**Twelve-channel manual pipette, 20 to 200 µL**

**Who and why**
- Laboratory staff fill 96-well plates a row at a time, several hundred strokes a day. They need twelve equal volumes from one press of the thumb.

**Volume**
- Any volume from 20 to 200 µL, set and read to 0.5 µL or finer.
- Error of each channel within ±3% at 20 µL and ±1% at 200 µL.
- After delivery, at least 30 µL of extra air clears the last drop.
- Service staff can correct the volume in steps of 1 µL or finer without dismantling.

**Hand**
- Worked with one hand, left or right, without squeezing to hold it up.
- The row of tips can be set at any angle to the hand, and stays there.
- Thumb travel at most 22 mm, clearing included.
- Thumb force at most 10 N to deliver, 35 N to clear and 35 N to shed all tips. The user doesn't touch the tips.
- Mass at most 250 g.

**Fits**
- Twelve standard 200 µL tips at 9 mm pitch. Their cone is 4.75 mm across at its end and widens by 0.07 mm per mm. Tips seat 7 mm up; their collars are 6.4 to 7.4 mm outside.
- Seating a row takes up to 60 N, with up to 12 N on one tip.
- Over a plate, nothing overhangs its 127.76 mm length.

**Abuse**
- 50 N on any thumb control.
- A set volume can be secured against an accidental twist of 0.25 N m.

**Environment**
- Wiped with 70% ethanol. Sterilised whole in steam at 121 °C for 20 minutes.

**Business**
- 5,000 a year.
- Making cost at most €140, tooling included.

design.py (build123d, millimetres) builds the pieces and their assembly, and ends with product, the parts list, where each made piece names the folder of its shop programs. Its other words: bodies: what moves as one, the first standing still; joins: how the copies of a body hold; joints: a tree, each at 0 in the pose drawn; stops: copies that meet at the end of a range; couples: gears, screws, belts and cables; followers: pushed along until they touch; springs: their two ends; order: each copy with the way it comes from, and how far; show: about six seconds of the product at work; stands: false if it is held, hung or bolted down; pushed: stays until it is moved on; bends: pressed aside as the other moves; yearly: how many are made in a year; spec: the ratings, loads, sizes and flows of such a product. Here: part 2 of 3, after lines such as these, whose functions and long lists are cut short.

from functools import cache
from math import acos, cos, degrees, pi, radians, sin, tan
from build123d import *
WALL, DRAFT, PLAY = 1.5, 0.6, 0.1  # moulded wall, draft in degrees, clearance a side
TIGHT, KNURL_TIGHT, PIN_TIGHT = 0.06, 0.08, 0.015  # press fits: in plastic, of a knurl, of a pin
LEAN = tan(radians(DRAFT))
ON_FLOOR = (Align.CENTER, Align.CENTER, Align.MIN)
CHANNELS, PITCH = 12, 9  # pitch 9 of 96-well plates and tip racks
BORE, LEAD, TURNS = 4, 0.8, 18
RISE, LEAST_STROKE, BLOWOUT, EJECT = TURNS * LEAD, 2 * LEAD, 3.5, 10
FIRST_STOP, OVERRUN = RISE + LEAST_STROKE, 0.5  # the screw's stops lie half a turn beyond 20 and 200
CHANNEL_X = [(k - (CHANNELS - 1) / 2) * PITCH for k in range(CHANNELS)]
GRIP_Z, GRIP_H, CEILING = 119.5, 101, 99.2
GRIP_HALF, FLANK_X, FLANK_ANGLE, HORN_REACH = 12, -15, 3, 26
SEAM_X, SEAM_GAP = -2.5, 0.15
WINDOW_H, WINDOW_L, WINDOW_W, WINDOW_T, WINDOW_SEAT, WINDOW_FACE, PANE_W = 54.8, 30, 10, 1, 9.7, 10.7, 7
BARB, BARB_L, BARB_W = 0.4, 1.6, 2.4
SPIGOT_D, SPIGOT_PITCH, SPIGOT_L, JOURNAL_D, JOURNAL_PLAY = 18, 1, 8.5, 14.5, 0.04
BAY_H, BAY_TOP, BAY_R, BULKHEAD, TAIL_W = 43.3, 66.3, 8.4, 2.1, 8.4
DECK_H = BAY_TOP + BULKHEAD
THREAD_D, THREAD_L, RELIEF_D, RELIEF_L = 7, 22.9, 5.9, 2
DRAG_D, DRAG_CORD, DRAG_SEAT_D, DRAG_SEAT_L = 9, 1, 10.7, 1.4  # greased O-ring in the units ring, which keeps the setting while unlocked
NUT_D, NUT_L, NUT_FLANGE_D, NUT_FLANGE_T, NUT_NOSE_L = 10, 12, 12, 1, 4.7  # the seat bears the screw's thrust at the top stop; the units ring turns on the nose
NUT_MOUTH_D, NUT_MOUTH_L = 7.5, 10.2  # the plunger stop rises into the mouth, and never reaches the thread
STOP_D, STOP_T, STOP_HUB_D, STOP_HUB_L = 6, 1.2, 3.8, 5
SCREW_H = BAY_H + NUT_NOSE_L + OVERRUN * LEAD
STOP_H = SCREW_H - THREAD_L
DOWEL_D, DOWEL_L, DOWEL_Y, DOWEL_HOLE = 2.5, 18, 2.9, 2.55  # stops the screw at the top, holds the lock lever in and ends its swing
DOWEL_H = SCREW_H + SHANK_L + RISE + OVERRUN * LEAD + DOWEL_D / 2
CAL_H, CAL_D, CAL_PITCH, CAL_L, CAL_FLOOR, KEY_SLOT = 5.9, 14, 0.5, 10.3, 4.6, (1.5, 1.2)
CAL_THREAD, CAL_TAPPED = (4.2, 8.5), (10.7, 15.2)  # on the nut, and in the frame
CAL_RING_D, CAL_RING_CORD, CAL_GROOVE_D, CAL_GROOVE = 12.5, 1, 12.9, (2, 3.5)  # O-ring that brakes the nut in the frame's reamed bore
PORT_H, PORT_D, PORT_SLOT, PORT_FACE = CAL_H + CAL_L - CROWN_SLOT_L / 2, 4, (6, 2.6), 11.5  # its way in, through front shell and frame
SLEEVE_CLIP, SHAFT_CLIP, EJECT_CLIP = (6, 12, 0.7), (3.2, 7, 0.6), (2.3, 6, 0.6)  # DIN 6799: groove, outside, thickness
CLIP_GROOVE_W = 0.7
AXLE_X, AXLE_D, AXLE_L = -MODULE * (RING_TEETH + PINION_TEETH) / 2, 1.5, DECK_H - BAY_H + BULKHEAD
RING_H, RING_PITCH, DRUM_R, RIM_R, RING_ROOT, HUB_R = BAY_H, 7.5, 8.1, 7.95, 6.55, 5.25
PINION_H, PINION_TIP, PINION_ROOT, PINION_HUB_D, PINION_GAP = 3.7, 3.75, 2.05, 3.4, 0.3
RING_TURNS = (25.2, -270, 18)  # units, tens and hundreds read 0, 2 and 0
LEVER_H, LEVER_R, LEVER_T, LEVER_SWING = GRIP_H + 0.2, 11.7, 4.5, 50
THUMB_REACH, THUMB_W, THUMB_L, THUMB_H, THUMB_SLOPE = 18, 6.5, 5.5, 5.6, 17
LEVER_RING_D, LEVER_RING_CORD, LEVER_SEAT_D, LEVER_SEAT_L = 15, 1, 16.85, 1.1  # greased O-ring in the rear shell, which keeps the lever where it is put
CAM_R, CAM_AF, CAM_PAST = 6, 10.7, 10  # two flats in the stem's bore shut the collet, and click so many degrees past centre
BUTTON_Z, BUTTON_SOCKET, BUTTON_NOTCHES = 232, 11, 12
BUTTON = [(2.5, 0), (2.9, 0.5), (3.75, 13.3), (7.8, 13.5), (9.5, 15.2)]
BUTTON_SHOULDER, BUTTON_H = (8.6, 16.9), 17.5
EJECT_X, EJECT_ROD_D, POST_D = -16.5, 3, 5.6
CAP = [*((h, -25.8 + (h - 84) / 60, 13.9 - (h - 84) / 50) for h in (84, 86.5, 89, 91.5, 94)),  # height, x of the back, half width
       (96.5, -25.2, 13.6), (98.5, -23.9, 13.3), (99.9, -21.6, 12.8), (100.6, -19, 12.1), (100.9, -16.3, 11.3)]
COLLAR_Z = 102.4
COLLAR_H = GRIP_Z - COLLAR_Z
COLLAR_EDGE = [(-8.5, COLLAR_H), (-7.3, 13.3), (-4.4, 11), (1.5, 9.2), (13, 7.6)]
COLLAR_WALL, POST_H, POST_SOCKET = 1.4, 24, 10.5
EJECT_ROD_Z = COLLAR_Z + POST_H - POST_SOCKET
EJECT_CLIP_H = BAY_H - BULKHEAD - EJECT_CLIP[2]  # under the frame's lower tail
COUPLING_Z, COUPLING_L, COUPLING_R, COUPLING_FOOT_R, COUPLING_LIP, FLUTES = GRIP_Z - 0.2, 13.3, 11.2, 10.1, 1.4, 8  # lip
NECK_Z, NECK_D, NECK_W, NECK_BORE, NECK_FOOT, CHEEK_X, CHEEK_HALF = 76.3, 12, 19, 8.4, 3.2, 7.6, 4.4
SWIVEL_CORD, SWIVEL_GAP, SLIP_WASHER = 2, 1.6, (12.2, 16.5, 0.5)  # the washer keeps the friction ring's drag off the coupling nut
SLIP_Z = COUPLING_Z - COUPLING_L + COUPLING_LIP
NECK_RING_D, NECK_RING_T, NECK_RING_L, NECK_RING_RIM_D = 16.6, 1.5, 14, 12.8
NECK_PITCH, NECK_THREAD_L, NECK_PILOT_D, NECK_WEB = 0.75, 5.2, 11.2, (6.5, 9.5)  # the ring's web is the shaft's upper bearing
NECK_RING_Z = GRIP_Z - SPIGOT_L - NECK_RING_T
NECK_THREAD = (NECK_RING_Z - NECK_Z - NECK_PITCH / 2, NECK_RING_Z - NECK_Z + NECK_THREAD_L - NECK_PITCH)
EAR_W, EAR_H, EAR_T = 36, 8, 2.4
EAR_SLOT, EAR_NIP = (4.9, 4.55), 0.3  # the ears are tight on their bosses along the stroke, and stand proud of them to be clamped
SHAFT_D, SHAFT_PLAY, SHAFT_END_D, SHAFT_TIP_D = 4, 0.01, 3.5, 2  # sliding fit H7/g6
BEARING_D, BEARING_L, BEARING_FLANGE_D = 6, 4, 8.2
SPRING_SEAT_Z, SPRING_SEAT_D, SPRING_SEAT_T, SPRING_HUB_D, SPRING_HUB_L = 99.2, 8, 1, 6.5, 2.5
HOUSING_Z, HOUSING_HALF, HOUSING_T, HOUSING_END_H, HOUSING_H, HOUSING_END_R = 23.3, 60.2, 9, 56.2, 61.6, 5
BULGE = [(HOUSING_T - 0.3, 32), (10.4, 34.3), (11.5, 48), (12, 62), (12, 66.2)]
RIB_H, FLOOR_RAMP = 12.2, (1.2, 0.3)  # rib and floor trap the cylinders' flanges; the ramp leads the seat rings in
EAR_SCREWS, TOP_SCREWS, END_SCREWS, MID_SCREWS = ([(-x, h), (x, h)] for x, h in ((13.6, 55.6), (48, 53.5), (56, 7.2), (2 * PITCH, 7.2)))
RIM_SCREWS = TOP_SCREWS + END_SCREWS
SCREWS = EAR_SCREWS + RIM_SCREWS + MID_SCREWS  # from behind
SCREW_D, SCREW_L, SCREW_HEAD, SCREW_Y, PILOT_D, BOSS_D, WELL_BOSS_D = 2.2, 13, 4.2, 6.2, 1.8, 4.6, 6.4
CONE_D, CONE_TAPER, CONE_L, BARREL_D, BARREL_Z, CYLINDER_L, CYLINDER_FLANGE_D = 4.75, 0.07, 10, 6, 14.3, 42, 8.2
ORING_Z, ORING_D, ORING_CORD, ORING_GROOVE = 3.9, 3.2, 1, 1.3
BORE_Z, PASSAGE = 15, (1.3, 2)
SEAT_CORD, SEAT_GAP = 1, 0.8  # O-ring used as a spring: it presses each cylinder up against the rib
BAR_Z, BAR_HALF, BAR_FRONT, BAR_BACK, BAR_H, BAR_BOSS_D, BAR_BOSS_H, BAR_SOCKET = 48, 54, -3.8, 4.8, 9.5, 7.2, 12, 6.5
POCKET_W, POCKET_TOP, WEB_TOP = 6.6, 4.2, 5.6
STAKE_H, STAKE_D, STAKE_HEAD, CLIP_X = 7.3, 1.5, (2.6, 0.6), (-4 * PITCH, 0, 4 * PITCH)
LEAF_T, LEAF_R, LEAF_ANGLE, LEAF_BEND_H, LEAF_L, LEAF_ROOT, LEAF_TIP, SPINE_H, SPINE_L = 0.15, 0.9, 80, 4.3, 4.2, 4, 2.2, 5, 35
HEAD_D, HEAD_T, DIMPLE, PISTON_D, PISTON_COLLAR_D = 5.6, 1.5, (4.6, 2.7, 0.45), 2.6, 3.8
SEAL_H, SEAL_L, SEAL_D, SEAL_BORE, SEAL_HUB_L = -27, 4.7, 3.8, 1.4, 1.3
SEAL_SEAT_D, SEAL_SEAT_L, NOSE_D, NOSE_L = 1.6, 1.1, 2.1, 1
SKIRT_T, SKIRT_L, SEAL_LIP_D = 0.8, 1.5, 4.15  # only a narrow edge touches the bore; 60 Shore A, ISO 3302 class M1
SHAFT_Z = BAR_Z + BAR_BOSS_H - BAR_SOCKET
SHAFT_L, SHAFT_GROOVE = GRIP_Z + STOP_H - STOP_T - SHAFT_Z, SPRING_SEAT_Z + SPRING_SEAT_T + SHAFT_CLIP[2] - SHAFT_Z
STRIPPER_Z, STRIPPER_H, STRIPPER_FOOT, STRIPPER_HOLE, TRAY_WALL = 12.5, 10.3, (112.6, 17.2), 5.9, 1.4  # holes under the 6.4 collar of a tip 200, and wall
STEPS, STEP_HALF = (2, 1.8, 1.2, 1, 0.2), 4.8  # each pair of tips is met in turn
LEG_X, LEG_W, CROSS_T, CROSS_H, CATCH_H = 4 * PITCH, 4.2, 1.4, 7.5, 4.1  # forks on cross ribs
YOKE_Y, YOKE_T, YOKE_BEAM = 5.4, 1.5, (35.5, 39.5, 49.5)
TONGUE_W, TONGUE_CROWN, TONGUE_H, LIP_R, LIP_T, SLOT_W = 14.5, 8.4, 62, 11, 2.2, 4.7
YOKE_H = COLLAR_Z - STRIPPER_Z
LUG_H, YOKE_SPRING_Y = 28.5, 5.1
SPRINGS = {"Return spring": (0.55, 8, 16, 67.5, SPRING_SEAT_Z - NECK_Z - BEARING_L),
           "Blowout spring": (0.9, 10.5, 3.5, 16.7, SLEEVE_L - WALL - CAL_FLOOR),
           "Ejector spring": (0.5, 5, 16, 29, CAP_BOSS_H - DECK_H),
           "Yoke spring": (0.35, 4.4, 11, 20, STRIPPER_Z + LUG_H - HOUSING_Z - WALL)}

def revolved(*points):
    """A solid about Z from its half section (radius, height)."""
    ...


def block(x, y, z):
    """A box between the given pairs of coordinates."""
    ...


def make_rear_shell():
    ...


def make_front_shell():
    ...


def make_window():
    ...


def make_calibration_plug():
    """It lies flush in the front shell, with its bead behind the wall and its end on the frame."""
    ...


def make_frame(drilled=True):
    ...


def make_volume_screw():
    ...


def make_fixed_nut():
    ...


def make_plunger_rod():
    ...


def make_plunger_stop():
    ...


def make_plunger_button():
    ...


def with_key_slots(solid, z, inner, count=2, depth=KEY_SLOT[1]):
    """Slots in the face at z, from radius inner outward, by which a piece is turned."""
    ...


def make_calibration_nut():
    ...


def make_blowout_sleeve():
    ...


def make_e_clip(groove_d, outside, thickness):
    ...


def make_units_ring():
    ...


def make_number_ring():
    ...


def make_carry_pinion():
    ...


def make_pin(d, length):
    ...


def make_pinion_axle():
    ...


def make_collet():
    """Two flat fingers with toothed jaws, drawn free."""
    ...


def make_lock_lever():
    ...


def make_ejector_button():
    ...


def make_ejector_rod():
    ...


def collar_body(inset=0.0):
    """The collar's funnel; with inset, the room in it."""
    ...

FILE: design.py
def over_collar_edge(drop=0.0):
    """What is scooped from the collar to bare the coupling nut."""
    with BuildPart() as part:
        with BuildSketch(Plane.XZ.shift_origin((-drop, 0, -drop))):
            with BuildLine():
                Spline(*COLLAR_EDGE)
                Polyline(COLLAR_EDGE[-1], (40, COLLAR_EDGE[-1][1]), (40, 50), (COLLAR_EDGE[0][0], 50), COLLAR_EDGE[0])
            make_face()
        extrude(amount=40, both=True)
    return part.part


@cache
def make_ejector_collar():
    with BuildPart() as post:
        with BuildSketch(Plane.XY.offset(COLLAR_H)), Locations((EJECT_X - 4, 0)):
            SlotCenterToCenter(8, POST_D)
        extrude(amount=-COLLAR_H + 3, taper=-DRAFT)
    with BuildPart() as part:
        add(collar_body())
        add(collar_body(COLLAR_WALL) - post.part, mode=Mode.SUBTRACT)
        add(over_collar_edge(), mode=Mode.SUBTRACT)
        with Locations((EJECT_X, 0, COLLAR_H)):
            Cone(POST_D / 2 - 0.05, POST_D / 2 - 0.15, POST_H - COLLAR_H, align=ON_FLOOR)
        with Locations((EJECT_X, 0, POST_H - POST_SOCKET)):  # it slips off the rod when the manifold is uncoupled
            Cone(EJECT_ROD_D / 2 + PLAY / 2, EJECT_ROD_D / 2 + PLAY / 2 + POST_SOCKET * LEAN, POST_SOCKET, align=ON_FLOOR, mode=Mode.SUBTRACT)
    return part.part


def make_coupling_nut():
    lip, room = COUPLING_LIP - COUPLING_L, NECK_RING_D / 2 + 0.15
    slant = degrees((COUPLING_R - COUPLING_FOOT_R) / COUPLING_L)
    with BuildPart() as part:
        add(revolved((SPIGOT_D / 2, 0), (COUPLING_R - 0.3, 0), (COUPLING_R, -0.3), (COUPLING_FOOT_R, -COUPLING_L), (NECK_D / 2 + 0.2, -COUPLING_L),
                     (NECK_D / 2 + 0.2, lip), (room, lip), (room, -SPIGOT_L), (SPIGOT_D / 2, -SPIGOT_L)))
        for k in range(FLUTES):
            with BuildSketch(Plane(Rot(0, 0, 5 + k * 360 / FLUTES) * Pos(0, 0.4 - COUPLING_R, 0) * Rot(90 + slant, 0, 0))) as flute:
                Polygon((-1, -2.7), (-2.4, -COUPLING_L - 1), (2.4, -COUPLING_L - 1), (1, -2.7), align=None)
                fillet(flute.vertices().group_by(Axis.Y)[-1], 0.6)
            extrude(amount=1, taper=-35, mode=Mode.SUBTRACT)
    return part.part


def make_neck_ring():
    flange, r, rim, pilot, (low, high) = NECK_RING_T, (JOURNAL_D - JOURNAL_PLAY) / 2, NECK_RING_RIM_D / 2, NECK_PILOT_D / 2, NECK_WEB
    turned = revolved((NECK_D / 2, 0), (NECK_RING_D / 2, 0), (NECK_RING_D / 2, flange), (r, flange), (r, NECK_RING_L - 0.3), (r - 0.3, NECK_RING_L),
                      (rim, NECK_RING_L), (rim, high), (SHAFT_D / 2, high), (SHAFT_D / 2, low), (pilot, low), (pilot, NECK_THREAD_L), (NECK_D / 2, NECK_THREAD_L))
    return with_key_slots(turned, NECK_RING_L, rim - 1)


def make_neck():
    deck, top = COUPLING_Z - COUPLING_L - 0.3 - NECK_Z, NECK_RING_Z - NECK_Z + NECK_WEB[0]
    pilot, end = (NECK_PILOT_D - PLAY) / 2, NECK_THREAD[1]
    with BuildPart() as part:
        with BuildSketch():  # two cheeks, with the yokes' lanes between them
            Circle(NECK_W / 2)
            Rectangle(NECK_W, 2 * CHEEK_HALF, mode=Mode.INTERSECT)
            for side in (-1, 1):
                Polygon((-CHEEK_X, side * EAR_T / 2), (CHEEK_X, side * EAR_T / 2), (CHEEK_X + 0.1, side * 9), (-CHEEK_X - 0.1, side * 9), align=None, mode=Mode.SUBTRACT)
        extrude(amount=deck - WALL)
        with BuildSketch(Plane.XZ), Locations((0, HOUSING_Z + EAR_SCREWS[0][1] - NECK_Z)):  # the ears sit on two bosses of the front housing
            RectangleRounded(EAR_W, EAR_H, 3)
            with Locations(*((x, 0) for x, _ in EAR_SCREWS)):
                SlotOverall(*EAR_SLOT, mode=Mode.SUBTRACT)
            Rectangle(NECK_D - WALL, EAR_H, mode=Mode.SUBTRACT)
        extrude(amount=EAR_T / 2, both=True)
        add(revolved((0, 0), (NECK_D / 2, 0), (NECK_D / 2, deck - WALL - 0.2), (NECK_W / 2 + 0.05, deck - WALL), (NECK_W / 2 + 0.05, deck - 0.2), (NECK_D / 2, deck),
                     (NECK_D / 2, end), (pilot, end), (pilot, top), (0, top)))
        add(revolved((0, 0), ((BEARING_D - TIGHT) / 2, 0), ((BEARING_D - TIGHT) / 2, NECK_FOOT), (NECK_BORE / 2, NECK_FOOT),
                     (NECK_BORE / 2 + (top - NECK_FOOT) * LEAN, top), (0, top)), mode=Mode.SUBTRACT)
    return part.part


def make_bearing():
    """The return spring stands on its flange."""
    r, bore, flange = BEARING_D / 2, SHAFT_D / 2, BEARING_FLANGE_D / 2
    return revolved((bore, 0), (r - 0.3, 0), (r, 0.3), (r, NECK_FOOT), (flange, NECK_FOOT), (flange, BEARING_L), (bore, BEARING_L))


def make_guide_shaft():
    r, end, root, low = (SHAFT_D - SHAFT_PLAY) / 2, SHAFT_END_D / 2, SHAFT_CLIP[0] / 2, SHAFT_GROOVE - CLIP_GROOVE_W
    return revolved((0, 0), (end - 0.3, 0), (end, 0.3), (end, BAR_SOCKET), (r, BAR_SOCKET), (r, low), (root, low), (root, SHAFT_GROOVE), (r, SHAFT_GROOVE),
                    (r, SHAFT_L - SHAFT_TIP_D), (SHAFT_TIP_D / 2, SHAFT_L), (0, SHAFT_L))


def make_spring_seat():
    bore, hub, r = SHAFT_D / 2 + PLAY, SPRING_HUB_D / 2, SPRING_SEAT_D / 2
    return revolved((bore + 0.04, -SPRING_HUB_L), (hub - 0.1, -SPRING_HUB_L), (hub, 0), (r, 0), (r, SPRING_SEAT_T), (bore, SPRING_SEAT_T))


def make_washer(bore, outside, thickness):
    return revolved((bore / 2, 0), (outside / 2, 0), (outside / 2, thickness), (bore / 2, thickness))


def make_pushbar(staked=True):
    depth, back = BAR_BACK - BAR_FRONT, BAR_BACK - WALL
    face = Plane.XZ.offset(-BAR_FRONT)
    head_d, head_t = STAKE_HEAD
    with BuildPart() as part:
        with BuildSketch(Plane.YZ):
            Polygon((BAR_FRONT, depth * LEAN), (BAR_BACK, 0), (BAR_BACK, WEB_TOP - 0.1), (BAR_FRONT + WALL, WEB_TOP),
                    (BAR_FRONT + WALL, BAR_H), (BAR_FRONT, BAR_H), align=None)
        extrude(amount=BAR_HALF, both=True)
        with BuildSketch(face):  # the web is deepest where the seals' drag bends the bar most
            Polygon((-5 * PITCH, BAR_H), (5 * PITCH, BAR_H), (1.5 * PITCH, BAR_BOSS_H), (-1.5 * PITCH, BAR_BOSS_H), align=None)
        extrude(amount=-WALL)
        with BuildSketch(Plane.XY.offset(WEB_TOP - 0.2)):
            Circle(BAR_BOSS_D / 2)
            Polygon((-BAR_BOSS_D / 2, 0), (-BAR_BOSS_D / 2 - 0.1, BAR_FRONT), (BAR_BOSS_D / 2 + 0.1, BAR_FRONT), (BAR_BOSS_D / 2, 0), align=None)
        extrude(amount=BAR_BOSS_H - WEB_TOP + 0.2)
        add(Pos(0, 0, SHAFT_Z - BAR_Z) * make_guide_shaft(), mode=Mode.SUBTRACT)  # moulded over the shaft's knurled end
        # Pockets that the pistons enter from the front
        with BuildSketch(face), Locations(*((x, (WALL + POCKET_TOP) / 2) for x in CHANNEL_X)):
            Rectangle(POCKET_W, POCKET_TOP - WALL + 0.1)
        extrude(amount=BAR_FRONT - back, taper=DRAFT, mode=Mode.SUBTRACT)
        with BuildSketch(), Locations(*((x, -3) for x in CHANNEL_X)):
            SlotCenterToCenter(6, PISTON_D + 2 * PLAY, rotation=90)
        extrude(amount=WALL + 0.5, mode=Mode.SUBTRACT)
        stakes = [(x + side * PITCH, STAKE_H) for x in CLIP_X for side in (-1, 1)]
        with BuildSketch(face), Locations(*stakes):
            Circle(STAKE_D / 2)
        extrude(amount=LEAF_T + (0 if staked else head_t * (head_d / STAKE_D) ** 2))
        if staked:
            with BuildSketch(face.offset(LEAF_T)), Locations(*stakes):
                Circle(head_d / 2)
            extrude(amount=head_t)
    return part.part


def make_piston_clip():
    """Four fingers, drawn as they sit in the pistons' dimples."""
    fingers = [(k - 1.5) * PITCH for k in range(4)]
    bend = Axis((0, LEAF_R, LEAF_BEND_H), (1, 0, 0))
    with BuildPart() as part:
        with BuildSketch(Plane.XZ):
            with Locations((0, (SPINE_H + BAR_H) / 2)):
                Rectangle(SPINE_L, BAR_H - SPINE_H)
            with Locations(*((x, (LEAF_BEND_H + SPINE_H) / 2) for x in fingers)):
                Rectangle(LEAF_ROOT, SPINE_H - LEAF_BEND_H)
            with Locations((-PITCH, STAKE_H), (PITCH, STAKE_H)):
                Circle(STAKE_D / 2 + 0.05, mode=Mode.SUBTRACT)
        extrude(amount=LEAF_T)
        revolve(part.faces().group_by(Axis.Z)[0], bend, LEAF_ANGLE)
        with BuildSketch(Plane(Face.make_rect(1, 1, Plane.XZ.shift_origin((0, 0, LEAF_BEND_H))).rotate(bend, LEAF_ANGLE).center(),
                               x_dir=(1, 0, 0), z_dir=Vector(0, -1, 0).rotate(Axis.X, LEAF_ANGLE))), Locations(*((x, 0) for x in fingers)):
            Polygon((-LEAF_ROOT / 2, 0), (-LEAF_TIP / 2, -LEAF_L), (LEAF_TIP / 2, -LEAF_L), (LEAF_ROOT / 2, 0), align=None)
        extrude(amount=LEAF_T)
    return part.part


def make_piston():
    r, collar, notch, top = PISTON_D / 2, PISTON_COLLAR_D / 2, SEAL_SEAT_D / 2, WALL + HEAD_T
    nose, barb = NOSE_D / 2, SEAL_H + SEAL_L - SEAL_HUB_L
    seat = barb + SEAL_SEAT_L
    return revolved((0, barb - NOSE_L), (0.6, barb - NOSE_L), (nose, barb - 0.3), (nose, barb), (notch, barb), (notch, seat),
                    (collar, seat), (collar, seat + 1), (r, seat + 2), (r, -2), (collar, -1), (collar, -PLAY), (r, -PLAY),
                    (r, WALL), (HEAD_D / 2, WALL), (HEAD_D / 2, top), (DIMPLE[0] / 2, top), (DIMPLE[1] / 2, top - DIMPLE[2]), (0, top - DIMPLE[2]))


def make_lip_seal():
    """Hub and skirt are drawn at their free sizes; it runs in PFPE grease."""
    r, body, lip, nose, hub = SEAL_BORE / 2, SEAL_D / 2, SEAL_LIP_D / 2, NOSE_D / 2, SEAL_L - SEAL_HUB_L
    return revolved((0, SKIRT_L), (body - SKIRT_T - 0.05, SKIRT_L), (body - SKIRT_T, 0), (body, 0), (lip, 0.18), (body, 0.45),
                    (body - 0.05, SEAL_L), (r, SEAL_L), (r, hub), (nose, hub), (nose, hub - 0.3), (0.6, hub - NOSE_L), (0, hub - NOSE_L))


def make_cylinder(grooved=True):
    cone = lambda z: ((CONE_D + CONE_TAPER * z) / 2, z)
    r, flange, low, high = BARREL_D / 2, CYLINDER_FLANGE_D / 2, HOUSING_Z + WALL + SEAT_GAP, HOUSING_Z + RIB_H
    under, over = ORING_Z - ORING_GROOVE / 2, ORING_Z + ORING_GROOVE / 2
    with BuildPart() as part:
        add(revolved((PASSAGE[0] / 2, 0), cone(0), cone(CONE_L), (cone(CONE_L)[0] + 0.04, BARREL_Z), (r, BORE_Z),
                     (r, low), (flange, low), (flange, low + WALL), (r, low + WALL), (r, high - WALL), (flange, high - WALL), (flange, high - 0.3), (flange - 0.3, high), (r, high),
                     (r, CYLINDER_L), (BORE / 2 + 0.2, CYLINDER_L), (BORE / 2, CYLINDER_L - 1), (BORE / 2, BORE_Z), (PASSAGE[1] / 2, BORE_Z - 1)))
        fillet(part.edges().group_by(Axis.Z)[0].sort_by(SortBy.RADIUS)[-1], 0.7)
        if grooved:
            add(revolved((ORING_D / 2, under), (r, under), (r, over), (ORING_D / 2, over)), mode=Mode.SUBTRACT)
    return part.part


def make_o_ring(bore, cord):
    with BuildPart() as part:
        Torus((bore + cord) / 2, cord / 2)
    return part.part


def housing_body(inset=0.0):
    """The front half of the housing, solid; with inset, the room in it."""
    half, depth = HOUSING_HALF - inset, HOUSING_T - inset
    with BuildPart() as part:
        with BuildSketch(Plane.XZ) as side:
            with BuildLine():
                top = ThreePointArc((-half - 0.3, HOUSING_END_H - inset), (0, HOUSING_H - inset), (half + 0.3, HOUSING_END_H - inset))
                Polyline(top @ 1, (half + 0.3, inset), (-half - 0.3, inset), top @ 0)
            make_face()
            fillet(side.vertices().group_by(Axis.Y)[-1], 3.5 - inset)
        extrude(amount=depth, taper=DRAFT)
        fillet(part.faces().sort_by(Axis.Y)[0].edges().group_by(lambda e: e.center().Z > HOUSING_H / 2)[-1], 2 - inset)
        with BuildSketch(Plane.XY.offset(-1)) as plan:
            Polygon((-half, 1), (depth * LEAN - half, -depth - 0.02), (half - depth * LEAN, -depth - 0.02), (half, 1), align=None)
            fillet(plan.vertices().group_by(Axis.Y)[0], HOUSING_END_R - inset)
        extrude(amount=HOUSING_H + 2, mode=Mode.INTERSECT)
        bulge = [(r - inset, min(h + inset / 2, BULGE[-1][1] - inset)) for r, h in BULGE]
        with BuildSketch(Plane.XZ) as section:
            with BuildLine():
                ThreePointArc(*bulge[1:4])
                Polyline(*bulge[3:], (0, bulge[-1][1]), (0, bulge[0][1]), *bulge[:2])
            make_face()
            fillet(section.vertices().group_by(Axis.Y)[-1].sort_by(Axis.X)[-1], 1 - inset / 2)
        revolve(axis=Axis((0, 0, 0), (0, 0, -1)), revolution_arc=180)
    return part.part


def tongue_section(gap=0.0):
    """The yoke's tongue seen from above: flat behind, crowned in front."""
    half, edge = TONGUE_W / 2 + gap, -YOKE_Y - YOKE_T - gap
    with BuildSketch() as section:
        with BuildLine():
            crown = ThreePointArc((-half, edge), (0, -TONGUE_CROWN - gap), (half, edge))
            Polyline(crown @ 1, (half, gap - YOKE_Y), (-half, gap - YOKE_Y), crown @ 0)
        make_face()
    return section.sketch


@cache
def housing_half():
    inner, top = Plane.XZ.offset(HOUSING_T - WALL), BULGE[-1][1]
    with BuildPart() as room:
        add(housing_body(WALL))
        with BuildSketch(inner), Locations((0, RIB_H + WALL / 2 + 0.05)):
            Rectangle(2 * HOUSING_HALF, WALL + 0.1)
        extrude(amount=WALL - HOUSING_T, taper=DRAFT, mode=Mode.SUBTRACT)
        for x, low in ((-LEG_X, -1), (0, WALL + 1), (LEG_X, -1)):  # ways for the yoke's legs and spring
            with BuildSketch(Plane.XY.offset(low)), Locations((x, 0)):
                half = LEG_W / 2 + 0.25
                Polygon((-half - 0.1, 0), (-half, WALL - HOUSING_T), (half, WALL - HOUSING_T), (half + 0.1, 0), align=None)
            extrude(amount=RIB_H + 2 * WALL - low)
        with BuildSketch(Plane.YZ):
            Polygon((0, WALL - FLOOR_RAMP[1]), (0, WALL + FLOOR_RAMP[1]), (-2 * FLOOR_RAMP[0], WALL + FLOOR_RAMP[1]), align=None)
        extrude(amount=BAR_HALF, both=True)
        with BuildSketch(inner), Locations((0, WALL)), GridLocations(LEG_W + 1.5, 0, 2, 1):  # cheeks that seat the yoke's spring
            Rectangle(1, 2 * WALL)
        extrude(amount=-3, mode=Mode.SUBTRACT)
        with Locations(*((x, 0, -1) for x in CHANNEL_X)):
            Cylinder(BARREL_D / 2 + 0.06, RIB_H + 2 * WALL, align=ON_FLOOR)
        with BuildSketch(Plane.XY.offset(top - 2 * WALL)):  # mouth for neck and tongue, with a key in the tongue's slot
            Circle(NECK_W / 2 + 0.05)
            add(tongue_section(0.25))
            with Locations((0, -NECK_D / 2 - 3.05)):
                Rectangle(SLOT_W - 0.5, 6, mode=Mode.SUBTRACT)
        extrude(amount=3 * WALL)
    return housing_body() - room.part


def housing_bosses(screws, diameter, end):
    """Screw bosses from the wall to the plane y = end; the outer ones are tied to the rim."""
    with BuildPart() as part:
        for x, h in screws:
            with BuildSketch(Plane.XZ.offset(-end)), Locations((x, h)):
                Circle(diameter / 2)
            extrude(amount=HOUSING_T + end, taper=-DRAFT)
            if abs(x) > EAR_W:
                with BuildSketch(Plane.XZ.offset(max(-end, 0))), Locations((x, h)):
                    way = (0, 3) if h > HOUSING_H / 2 else (3 * x / abs(x), 0)
                    with Locations(way):
                        Rectangle(*((diameter - 0.6, 6) if way[1] else (6, diameter - 0.6)))
                extrude(amount=HOUSING_T, taper=-DRAFT)
        add(housing_body(WALL / 2) + block((-70, 70), (0, 5), (0, 70)), mode=Mode.INTERSECT)
    return part.part


@cache
def make_front_housing():
    with BuildPart() as part:
        add(housing_bosses(EAR_SCREWS, BOSS_D, EAR_T / 2 - EAR_NIP))
        chamfer(part.edges().group_by(Axis.Y)[-1], 0.3)
        add(housing_half())
        add(housing_bosses(RIM_SCREWS, BOSS_D, EAR_T / 2))
        add(housing_bosses(EAR_SCREWS, BOSS_D + 1.2, -EAR_T / 2))  # shoulders for the neck's ears
        add(housing_bosses(MID_SCREWS, BOSS_D, -BOSS_D / 2))  # these screws pass between two cylinders
        with BuildSketch(Plane.XZ.offset(-SCREW_Y)), Locations(*SCREWS):
            Circle(PILOT_D / 2)
        extrude(amount=SCREW_L + 0.7, mode=Mode.SUBTRACT)
    return part.part


@cache
def make_rear_housing():
    with BuildPart() as part:
        add(housing_half())
        for screws, end in ((EAR_SCREWS, -EAR_T / 2), (RIM_SCREWS, 0), (MID_SCREWS, -BARREL_D / 2)):
            add(housing_bosses(screws, WELL_BOSS_D, end))
        with BuildSketch(Plane.XZ), Locations(*RIM_SCREWS):  # sockets for the front half's bosses pilot the halves together
            Circle(BOSS_D / 2 + PLAY)
        extrude(amount=EAR_T / 2, mode=Mode.SUBTRACT)
        with BuildSketch(Plane.XZ), Locations(*SCREWS):
            Circle(SCREW_D / 2 + PLAY)
        extrude(amount=HOUSING_T, mode=Mode.SUBTRACT)
        with BuildSketch(Plane.XZ.offset(SCREW_Y)), Locations(*SCREWS):
            Circle(SCREW_HEAD / 2 + PLAY)
        extrude(amount=HOUSING_T, taper=-DRAFT, mode=Mode.SUBTRACT)
    return part.part


def make_screw():
    r, head = SCREW_D / 2, SCREW_HEAD / 2
    with BuildPart() as part:
        add(revolved((0, -SCREW_L), (0.2, -SCREW_L), (r, 1.8 - SCREW_L), (r, 0), (head, 0), (head, 1), (1.4, 1.8), (0, 1.8)))
        with Locations((0, 0, 1.8)), PolarLocations(0, 2, 0, 180):
            Box(2, 0.5, 2, mode=Mode.SUBTRACT)
    return part.part


def make_yoke():
    (low, end, root), half, leg = YOKE_BEAM, TONGUE_W / 2, LEG_W / 2
    prong, hook, slot_top = CROSS_T / 2 + BARB + PLAY, CROSS_T / 2 + 0.03, HOUSING_Z + BULGE[-1][1] + EJECT - STRIPPER_Z
    fork = [(leg, CATCH_H - 1.4), (prong, CATCH_H - 1.4), (hook, CATCH_H - 0.5), (hook, CATCH_H - 0.15), (prong, CATCH_H - 0.15), (prong, CROSS_H)]
    side = [(leg, LUG_H), (leg, low), (LEG_X - leg, low), *((LEG_X - x, h) for x, h in fork), *((LEG_X + x, h) for x, h in fork[::-1]),
            (LEG_X + leg, end), (half, root), (half, TONGUE_H)]
    with BuildPart() as part:
        with BuildSketch(Plane.XZ.offset(YOKE_Y)):
            Polygon(*side, *((-x, h) for x, h in side[::-1]), align=None)
        extrude(amount=YOKE_T)
        extrude(tongue_section().moved(Pos(0, 0, TONGUE_H)), amount=YOKE_H - TONGUE_H)
        with BuildSketch(Plane.XY.offset(YOKE_H - LIP_T)):  # the lip that the collar bears on
            Circle(LIP_R)
            Polygon((-half, -YOKE_Y), (-half + 0.1, -LIP_R), (half - 0.1, -LIP_R), (half, -YOKE_Y), align=None, mode=Mode.INTERSECT)
        extrude(amount=LIP_T)
        with Locations((0, 0, TONGUE_H)):
            Cylinder(NECK_D / 2 + 0.2, YOKE_H, align=ON_FLOOR, mode=Mode.SUBTRACT)
        add(block((-SLOT_W / 2, SLOT_W / 2), (0, -LIP_R), (slot_top - EJECT - 3 * WALL, slot_top)), mode=Mode.SUBTRACT)
        add(block((-leg, leg), (2 - YOKE_SPRING_Y, -YOKE_Y), (LUG_H, LUG_H + WALL)))
        add(block((-1.5, 1.5), (0.8 - YOKE_SPRING_Y, -0.8 - YOKE_SPRING_Y), (LUG_H - 5.5, LUG_H)))
    return part.part


def stripper_body(inset=0.0):
    with BuildPart() as part:
        for h, (length, width) in ((0, STRIPPER_FOOT), (STRIPPER_H, (2 * HOUSING_HALF, 2 * HOUSING_T))):
            with BuildSketch(Plane.XY.offset(h)):
                RectangleRounded(length - 2 * inset, width - 2 * inset, HOUSING_END_R - inset)
        loft()
    return part.part


def make_stripper():
    t, inner, outer = CROSS_T / 2, YOKE_Y - PLAY, YOKE_Y + YOKE_T
    with BuildPart() as room:
        add(stripper_body(TRAY_WALL))
        split(bisect_by=Plane.XY.offset(WALL))
        with BuildSketch(Plane.XY.offset(WALL)), Locations((-LEG_X, 0), (LEG_X, 0)):  # cross ribs for the yokes' forks
            Rectangle(CROSS_T, 2 * HOUSING_T)
        extrude(amount=CROSS_H - WALL, taper=DRAFT, mode=Mode.SUBTRACT)
    with BuildPart() as part:
        add(stripper_body())
        add(room.part, mode=Mode.SUBTRACT)
        with BuildSketch(Plane.XZ.offset(inner + PLAY), Plane.XZ.offset(-outer)), Locations((-LEG_X, 0), (LEG_X, 0)):
            barb = [(t + BARB, CATCH_H), (t + BARB, CATCH_H + 0.4), (t - 0.1, CATCH_H + 2)]
            Polygon(*barb, *((-x, h) for x, h in barb[::-1]), align=None)
        extrude(amount=YOKE_T)
        with BuildSketch(), Locations((-LEG_X, 0), (LEG_X, 0)), GridLocations(CROSS_T + 1.1, 2 * YOKE_Y + YOKE_T, 2, 2):
            Rectangle(1.1, YOKE_T + 2 * PLAY)  # windows under the barbs
        extrude(amount=WALL, mode=Mode.SUBTRACT)
        for x, low, top in ((LEG_X, CROSS_H, STRIPPER_H), (2 * PITCH, WALL, HOUSING_Z - STRIPPER_Z)):
            with BuildSketch(Plane.XY.offset(low)), Locations((-x, 0), (x, 0)):  # the middle pair stops against the housing
                Rectangle(CROSS_T - 2 * (low - WALL) * LEAN, 2 * inner)
            extrude(amount=top - low, taper=DRAFT)
        for k, step in enumerate(STEPS):
            with BuildSketch():
                RectangleRounded(2 * (k + 1) * PITCH, 2 * STEP_HALF, 1)
            extrude(amount=-step)
        with BuildSketch(Plane.XY.offset(-STEPS[0])), GridLocations(PITCH, 0, CHANNELS, 1):
            Circle(STRIPPER_HOLE / 2)
        extrude(amount=STEPS[0] + WALL, taper=-DRAFT, mode=Mode.SUBTRACT)
    return part.part

def make_spring(name):
    wire, outer, _, _, fitted = SPRINGS[name]
    return make_washer(outer - 2 * wire, outer, fitted)


def in_grip(h, x=0, turn=0):
    return Location((x, 0, GRIP_Z + h), (0, 0, turn))


if __name__ == "__main__":
    ring, pinion, clip, yoke, screw = make_number_ring(), make_carry_pinion(), make_piston_clip(), make_yoke(), make_screw()
    piston, seal, cylinder, o_ring = make_piston(), make_lip_seal(), make_cylinder(), make_o_ring(ORING_D, ORING_CORD)
    yoke_spring, seat_ring = make_spring("Yoke spring"), make_o_ring(BARREL_D, SEAT_CORD)
    assembly = Compound(children=[
        in_grip(0) * make_frame(),  # Frame-1
        in_grip(0) * make_rear_shell(),  # Rear shell-1
        in_grip(0) * make_front_shell(),  # Front shell-1
        in_grip(WINDOW_H, WINDOW_SEAT) * Rot(0, 90, 90) * make_window(),  # Window-1
        in_grip(PORT_H, PORT_FACE) * Rot(0, 90, 0) * make_calibration_plug(),  # Calibration plug-1
        in_grip(BAY_H - NUT_L) * make_fixed_nut(),  # Fixed nut-1
        in_grip(SCREW_H) * make_volume_screw(),  # Volume screw-1
        in_grip(RING_H, turn=RING_TURNS[0]) * make_units_ring(),  # Units ring-1
        *[in_grip(RING_H + k * RING_PITCH, turn=RING_TURNS[k]) * ring for k in (1, 2)],  # Number ring
        *[in_grip(RING_H + PINION_H + k * RING_PITCH, AXLE_X) * pinion for k in (0, 1)],  # Carry pinion
        in_grip(DECK_H - AXLE_L, AXLE_X) * make_pinion_axle(),  # Pinion axle-1
        in_grip(RING_H + DRAG_SEAT_L / 2) * make_o_ring(DRAG_D, DRAG_CORD),  # Drag ring-1
        in_grip(DECK_H) * make_collet(),  # Collet-1
        in_grip(LEVER_H, turn=-LEVER_SWING / 2) * make_lock_lever(),  # Lock lever-1
        in_grip(GRIP_H - LEVER_SEAT_L + LEVER_RING_CORD / 2) * make_o_ring(LEVER_RING_D, LEVER_RING_CORD),  # Lever ring-1
        Location((-DOWEL_L / 2, DOWEL_Y, GRIP_Z + DOWEL_H), (0, 90, 0)) * make_pin(DOWEL_D, DOWEL_L),  # Stop pin-1
        in_grip(STOP_H) * make_plunger_stop(),  # Plunger stop-1
        in_grip(STOP_H + STOP_HUB_L) * make_plunger_rod(),  # Plunger rod-1
        Pos(0, 0, BUTTON_Z) * make_plunger_button(),  # Plunger button-1
        in_grip(CAL_H) * make_calibration_nut(),  # Calibration nut-1
        in_grip(CAL_H + sum(CAL_GROOVE) / 2) * make_o_ring(CAL_RING_D, CAL_RING_CORD),  # Calibration ring-1
        in_grip(CAL_H) * make_blowout_sleeve(),  # Blowout sleeve-1
        in_grip(CAL_H + CAL_FLOOR) * make_spring("Blowout spring"),  # Blowout spring-1
        in_grip(CAL_H - SLEEVE_CLIP[2]) * make_e_clip(*SLEEVE_CLIP),  # Sleeve clip-1
        in_grip(0) * make_ejector_button(),  # Ejector button-1
        Pos(EJECT_X, 0, EJECT_ROD_Z) * make_ejector_rod(),  # Ejector rod-1
        in_grip(EJECT_CLIP_H, EJECT_X) * make_e_clip(*EJECT_CLIP),  # Ejector clip-1
        in_grip(DECK_H, EJECT_X) * make_spring("Ejector spring"),  # Ejector spring-1
        Pos(0, 0, COLLAR_Z) * make_ejector_collar(),  # Ejector collar-1
        Pos(0, 0, COUPLING_Z) * make_coupling_nut(),  # Coupling nut-1
        Pos(0, 0, SLIP_Z) * make_washer(*SLIP_WASHER),  # Slip washer-1
        Pos(0, 0, NECK_RING_Z - SWIVEL_GAP / 2) * make_o_ring(NECK_D, SWIVEL_CORD),  # Friction ring-1
        Pos(0, 0, NECK_RING_Z) * make_neck_ring(),  # Neck ring-1
        Pos(0, 0, NECK_Z) * make_neck(),  # Neck-1
        Pos(0, 0, NECK_Z) * make_bearing(),  # Bearing-1
        Pos(0, 0, NECK_Z + BEARING_L) * make_spring("Return spring"),  # Return spring-1
        Pos(0, 0, SPRING_SEAT_Z) * make_spring_seat(),  # Spring seat-1
        Pos(0, 0, SPRING_SEAT_Z + SPRING_SEAT_T) * make_e_clip(*SHAFT_CLIP),  # Shaft clip-1
        Pos(0, 0, SHAFT_Z) * make_guide_shaft(),  # Guide shaft-1
        Pos(0, 0, BAR_Z) * make_pushbar(),  # Pushbar-1
        *[Pos(x, BAR_FRONT, BAR_Z) * clip for x in CLIP_X],  # Piston clip
        *[Pos(x, 0, BAR_Z) * piston for x in CHANNEL_X],  # Piston
        *[Pos(x, 0, BAR_Z + SEAL_H) * seal for x in CHANNEL_X],  # Lip seal
        *[Pos(x, 0, 0) * cylinder for x in CHANNEL_X],  # Cylinder
        *[Pos(x, 0, ORING_Z) * o_ring for x in CHANNEL_X],  # Cone ring
        *[Pos(x, 0, HOUSING_Z + WALL + SEAT_GAP / 2) * seat_ring for x in CHANNEL_X],  # Seat ring
        Pos(0, 0, HOUSING_Z) * make_front_housing(),  # Front housing-1
        Location((0, 0, HOUSING_Z), (0, 0, 180)) * make_rear_housing(),  # Rear housing-1
        *[Location((x, SCREW_Y, HOUSING_Z + h), (-90, 0, 0)) * screw for x, h in SCREWS],  # Screw
        *[Location((0, 0, STRIPPER_Z), (0, 0, turn)) * yoke for turn in (0, 180)],  # Yoke
        *[Pos(0, side * YOKE_SPRING_Y, HOUSING_Z + WALL) * yoke_spring for side in (-1, 1)],  # Yoke spring
        Pos(0, 0, STRIPPER_Z) * make_stripper(),  # Stripper-1
    ])


def copies(name, count):
    return [f"{name}-{k + 1}" for k in range(count)]


def made(material, finish, *names, **more):
    return {name: {"folder": name.lower().replace(" ", "_"), "material": material, "finish": finish, **more} for name in names}


def thread(male, d, pitch, start, end):
    return {"male": male, "d": d, "pitch": pitch, "from": [0, 0, start], "to": [0, 0, end]}


def put(*names, way=(0, 0, 1), travel=30, **more):
    return {"put": list(names), "from": list(way), "travel": travel, **more}


def pairs(first, second):
    return [[f"{first}-{k + 1}", f"{second}-{k + 1}"] for k in range(CHANNELS)]


def axial(name, kind, on, moves, span, way=1, x=0, z=GRIP_Z, **more):
    return {"name": name, "type": kind, "on": on, "moves": moves, "at": [x, 0, z], "axis": [0, 0, way], **({"range": span} if span else {}), **more}


def act(name, joint, grip, at, hold, by, *curve):
    return {"act": name, "joint": joint, "from": curve[0][0], "to": curve[-1][0], "grip": grip, "at": at, "hold": hold, "by": by,
            "curve": [list(point) for point in curve], "source": "worked"}


GREY, DARK, WHITE, STEEL = "#b4b5b7 plastic", "#38393b plastic", "#eeeeee plastic", "stainless steel"
DOWN, FORE, AFT, NEAR, FAR = (0, 0, -1), (1, 0, 0), (-1, 0, 0), (0, -1, 0), (0, 1, 0)
THREADS = {"Frame": [thread(True, SPIGOT_D, SPIGOT_PITCH, -SPIGOT_L, COUPLING_Z - GRIP_Z), thread(False, CAL_D, CAL_PITCH, *CAL_TAPPED)],
           "Coupling nut": [thread(False, SPIGOT_D, SPIGOT_PITCH, 0, -SPIGOT_L)],
           "Calibration nut": [thread(True, CAL_D, CAL_PITCH, *CAL_THREAD)],
           "Volume screw": [thread(True, THREAD_D, LEAD, -THREAD_L, -RELIEF_L)],
           "Fixed nut": [thread(False, THREAD_D, LEAD, NUT_MOUTH_L - NUT_FLANGE_T, NUT_L + NUT_NOSE_L)],
           "Neck": [thread(True, NECK_D, NECK_PITCH, *NECK_THREAD)],
           "Neck ring": [thread(False, NECK_D, NECK_PITCH, 0, NECK_THREAD_L)]}
PIECES = {
    **made("PP", GREY, "Rear shell", "Front shell"), **made("PP", "#a5a6a8 plastic", "Plunger button"), **made("PP", DARK, "Ejector button"),
    **made("PP", WHITE, "Ejector collar"), **made("PP-GF30", WHITE, "Front housing", "Rear housing", "Stripper"),
    **made("PP-GF30", DARK, "Coupling nut", "Pushbar"), **made("PPSU", DARK, "Frame"), **made("PPSU", WHITE, "Lock lever", "Neck"),
    **made("PVDF", WHITE, "Units ring", "Number ring", "Yoke"), **made("PVDF", "#141414 plastic", "Cylinder"),
    **made("PEEK", DARK, "Carry pinion"), **made("PEEK", DARK, "Collet", flexible=True), **made("PMP", "clear", "Window"),
    **made("PEI", "#c98f2b plastic", "Piston", "Blowout sleeve", "Spring seat"),
    **made("rubber EPDM", "black rubber", "Lip seal"), **made("silicone", GREY, "Calibration plug"),
    **made("stainless steel 303", STEEL, "Volume screw", "Plunger rod", "Guide shaft", "Ejector rod", "Pinion axle"),
    **made("brass C360", "brass", "Fixed nut", "Calibration nut", "Plunger stop", "Neck ring", "Bearing"),
    **made("stainless spring steel 301", STEEL, "Piston clip", flexible=True), **made("stainless spring steel 301", STEEL, *SPRINGS),
    "Stop pin": {"bought": f"ISO8734 {DOWEL_D}x{DOWEL_L} hardened dowel pin", "material": "stainless steel 420", "finish": STEEL},
    **{name: {"bought": f"DIN6799 {size[0]}", "material": "stainless spring steel 301", "finish": STEEL}
       for name, size in (("Sleeve clip", SLEEVE_CLIP), ("Shaft clip", SHAFT_CLIP), ("Ejector clip", EJECT_CLIP))},
    "Screw": {"bought": f"TAPPING {SCREW_D}x{SCREW_L}", "material": "stainless steel 304", "finish": STEEL},
    "Slip washer": {"bought": "PTFE washer {}x{}x{}".format(*SLIP_WASHER), "material": "PTFE", "finish": WHITE},
    "Cone ring": {"bought": f"ORING {ORING_D}x{ORING_CORD}", "material": "silicone", "finish": "#e6e6e0 plastic"},
    **{name: {"bought": f"ORING {bore}x{cord}", "material": "rubber EPDM", "finish": "black rubber"} for name, bore, cord in (
        ("Calibration ring", CAL_RING_D, CAL_RING_CORD), ("Drag ring", DRAG_D, DRAG_CORD), ("Friction ring", NECK_D, SWIVEL_CORD),
        ("Lever ring", LEVER_RING_D, LEVER_RING_CORD), ("Seat ring", BARREL_D, SEAT_CORD))}}
for piece, threads in THREADS.items():
    PIECES[piece]["threads"] = threads
PIECES["Pushbar"]["set"] = True
FULL, DIAL = {"volume": 360 * TURNS}, [-360 * OVERRUN, 360 * (TURNS + OVERRUN)]
CROWN, GRIP = [0, 0, BUTTON_Z + BUTTON_H], "Rear shell-1"
SEALS = pairs("Lip seal", "Cylinder")
CLAMP, DRAG, SWIVEL = ["Collet-1", "Lock lever-1"], ["Drag ring-1", "Units ring-1"], ["Friction ring-1", "Neck ring-1"]
LEVER_DRAG = ["Lever ring-1", "Lock lever-1"]
# What a hand does: the curves give N against mm, N mm against degrees, and for the swivel N at the housing's end
ACTS = [
    act("volume dial", "volume", "Plunger button-1", [BUTTON[-1][0], 0, BUTTON_Z + BUTTON[-1][1]], GRIP, [DRAG, "Return spring-1"],
        (0, 30), (20, 23), (360 * TURNS, 21)),
    act("lock the volume", "lock", "Lock lever-1", [THUMB_REACH - 2, 0, GRIP_Z + LEVER_H + LEVER_T], GRIP,
        [CLAMP, ["Collet-1", "Volume screw-1"], LEVER_DRAG],
        (0, 35), (5, 30), (22, 38), (28, 73), (34, 83), (LEVER_SWING - CAM_PAST, 75), (LEVER_SWING, 46)),
    act("swivel the manifold", "swivel", "Front housing-1", [HOUSING_HALF - 10, -HOUSING_T, HOUSING_Z + HOUSING_H / 2], GRIP,
        [SWIVEL, ["Neck ring-1", "Frame-1"]], (0, 2.7), (3, 2), (90, 2)),
    {"act": "tip on", "mate": "tip 200", "from": 0, "to": 7, "grip": GRIP, "at": [SEAM_X, -GRIP_HALF, GRIP_Z + GRIP_H / 2], "hold": "tip rack",
     "by": ["twelve cone rings and tapers in the tips' collars"], "curve": [[0, 0], [3.5, 1], [4.5, 12], [6.4, 20], [7, 60]], "source": "worked"},
    act("plunger first stop", "plunger", "Plunger button-1", CROWN, GRIP, ["Return spring-1", *SEALS], (0, 6), (0.5, 5.6), (FIRST_STOP, 7.7)),
    act("plunger blow-out", "plunger", "Plunger button-1", CROWN, GRIP, ["Return spring-1", "Blowout spring-1", *SEALS],
        (FIRST_STOP, 7.7), (FIRST_STOP + 0.1, 21), (FIRST_STOP + BLOWOUT, 28.5)),
    act("tip eject", "eject", "Ejector button-1", [EJECT_X, 0, GRIP_Z + CAP[-1][0]], GRIP,
        ["Ejector spring-1", *copies("Yoke spring", 2), "friction of the tips, pair by pair"],
        (0, 4.5), (3.4, 7.3), (3.6, 13), (5.6, 26), (7, 21), (9.1, 12.5), (EJECT, 13)),
    {"act": "lift", "mate": "stand", "from": 0, "to": 50, "grip": GRIP, "at": [SEAM_X, -GRIP_HALF, GRIP_Z + GRIP_H / 2], "hold": "stand",
     "by": ["weight"], "curve": [[0, 0], [1, 1.9], [50, 1.9]], "source": "worked"}]

product = {
    "name": "12-channel manual pipette, 20-200 µL",
    "yearly": 5000,
    "pieces": PIECES,
    "stands": False,
    # In service the coupling nut unscrews by hand and the calibration nut is turned through its port; both count with the handle
    "bodies": {
        "handle": ["Frame-1"], "screw": ["Volume screw-1"], "plunger": ["Plunger rod-1", "Plunger stop-1", "Plunger button-1"],
        "units": ["Units ring-1"], "tens": ["Number ring-1"], "hundreds": ["Number ring-2"],
        "first pinion": ["Carry pinion-1"], "second pinion": ["Carry pinion-2"], "lever": ["Lock lever-1"],
        "sleeve": ["Blowout sleeve-1", "Sleeve clip-1"], "ejector": ["Ejector button-1", "Ejector rod-1", "Ejector clip-1"], "collar": ["Ejector collar-1"],
        "manifold": ["Neck-1", "Neck ring-1", "Bearing-1", "Front housing-1", "Rear housing-1", *copies("Screw", len(SCREWS)),
                     *copies("Cylinder", CHANNELS), *copies("Cone ring", CHANNELS), *copies("Seat ring", CHANNELS)],
        "pistons": ["Pushbar-1", "Guide shaft-1", "Spring seat-1", "Shaft clip-1", *copies("Piston clip", 3),
                    *copies("Piston", CHANNELS), *copies("Lip seal", CHANNELS)],
        "stripper": ["Stripper-1", *copies("Yoke", 2)]},
    "joins": [
        ["Rear shell-1", "Frame-1", "snap"], ["Front shell-1", "Frame-1", "snap"], ["Calibration plug-1", "Front shell-1", "snap"],
        ["Window-1", "Front shell-1", "press"],  # its flange is also trapped between shell and frame
        ["Fixed nut-1", "Frame-1", "press"], ["Pinion axle-1", "Frame-1", "press"],
        ["Plunger rod-1", "Plunger stop-1", "press"], ["Plunger rod-1", "Plunger button-1", "press"],
        ["Ejector rod-1", "Ejector button-1", "press"],
        ["Neck ring-1", "Neck-1", "glue"],  # a drop of steam-proof epoxy, as the swivel's friction works on this thread
        ["Bearing-1", "Neck-1", "press"], ["Pushbar-1", "Guide shaft-1", "overmould"],
        *([clip, "Pushbar-1", "stake"] for clip in copies("Piston clip", 3)),
        *([f"Piston-{k + 1}", f"Piston clip-{k // 4 + 1}", "snap"] for k in range(CHANNELS)),
        *([yoke, "Stripper-1", "snap"] for yoke in copies("Yoke", 2))],
    "joints": [
        # Swung over, the lever shuts the collet's teeth into those of the volume screw; the two joints are listed apart
        axial("lock", "hinge", "handle", "lever", [0, LEVER_SWING], holds_by=LEVER_DRAG),
        axial("volume", "screw", "handle", "screw", DIAL, pitch=LEAD, holds_by=DRAG),
        # The plunger can be pressed at any setting, but has this whole stroke only at 200; the return spring presses the shaft on it and holds it up
        axial("plunger", "slide", "screw", "plunger", [0, FIRST_STOP + BLOWOUT], -1, after=FULL, holds_by=["Guide shaft-1", "Plunger stop-1"]),
        axial("units", "hinge", "handle", "units", None),
        axial("first carry", "hinge", "handle", "first pinion", None, x=AXLE_X),
        axial("tens", "hinge", "handle", "tens", None),
        axial("second carry", "hinge", "handle", "second pinion", None, x=AXLE_X),
        axial("hundreds", "hinge", "handle", "hundreds", None),
        axial("blowout", "slide", "handle", "sleeve", [-BLOWOUT, 0]),
        axial("swivel", "hinge", "handle", "manifold", None, holds_by=SWIVEL),
        axial("pistons", "slide", "manifold", "pistons", [-LEAST_STROKE - BLOWOUT, RISE + OVERRUN * LEAD], z=NECK_Z + BEARING_L / 2),
        axial("eject", "slide", "handle", "ejector", [0, EJECT], -1, x=EJECT_X),
        axial("collar", "slide", "handle", "collar", [-EJECT, 0], x=EJECT_X),
        axial("stripper", "slide", "manifold", "stripper", [-EJECT, 0], z=HOUSING_Z)],
    "stops": [
        {"joint": "lock", "at": 0, "between": ["Lock lever-1", "Stop pin-1"]},
        {"joint": "lock", "at": LEVER_SWING, "between": ["Lock lever-1", "Stop pin-1"]},
        {"joint": "volume", "at": DIAL[0], "between": ["Volume screw-1", "Fixed nut-1"]},
        {"joint": "volume", "at": DIAL[1], "between": ["Volume screw-1", "Stop pin-1"]},
        {"joint": "plunger", "at": 0, "between": ["Plunger stop-1", "Volume screw-1"]},
        {"joint": "blowout", "at": -BLOWOUT, "between": ["Blowout sleeve-1", "Calibration nut-1"]},
        {"joint": "eject", "at": 0, "between": ["Ejector clip-1", "Frame-1"]},
        {"joint": "stripper", "at": -EJECT, "between": ["Yoke-1", "Front housing-1"]}],
    "followers": [
        {"joint": "first carry", "between": ["Carry pinion-1", "Units ring-1"], "pushed": True},
        {"joint": "second carry", "between": ["Carry pinion-2", "Number ring-1"], "pushed": True},
        {"joint": "pistons", "between": ["Guide shaft-1", "Plunger stop-1"], "toward": 1},
        {"joint": "blowout", "between": ["Blowout sleeve-1", "Plunger stop-1"], "toward": 1},
        {"joint": "collar", "between": ["Ejector collar-1", "Ejector rod-1"], "toward": 1},
        {"joint": "stripper", "between": ["Yoke-1", "Ejector collar-1"], "toward": 1}],  # the collar bears on both yokes
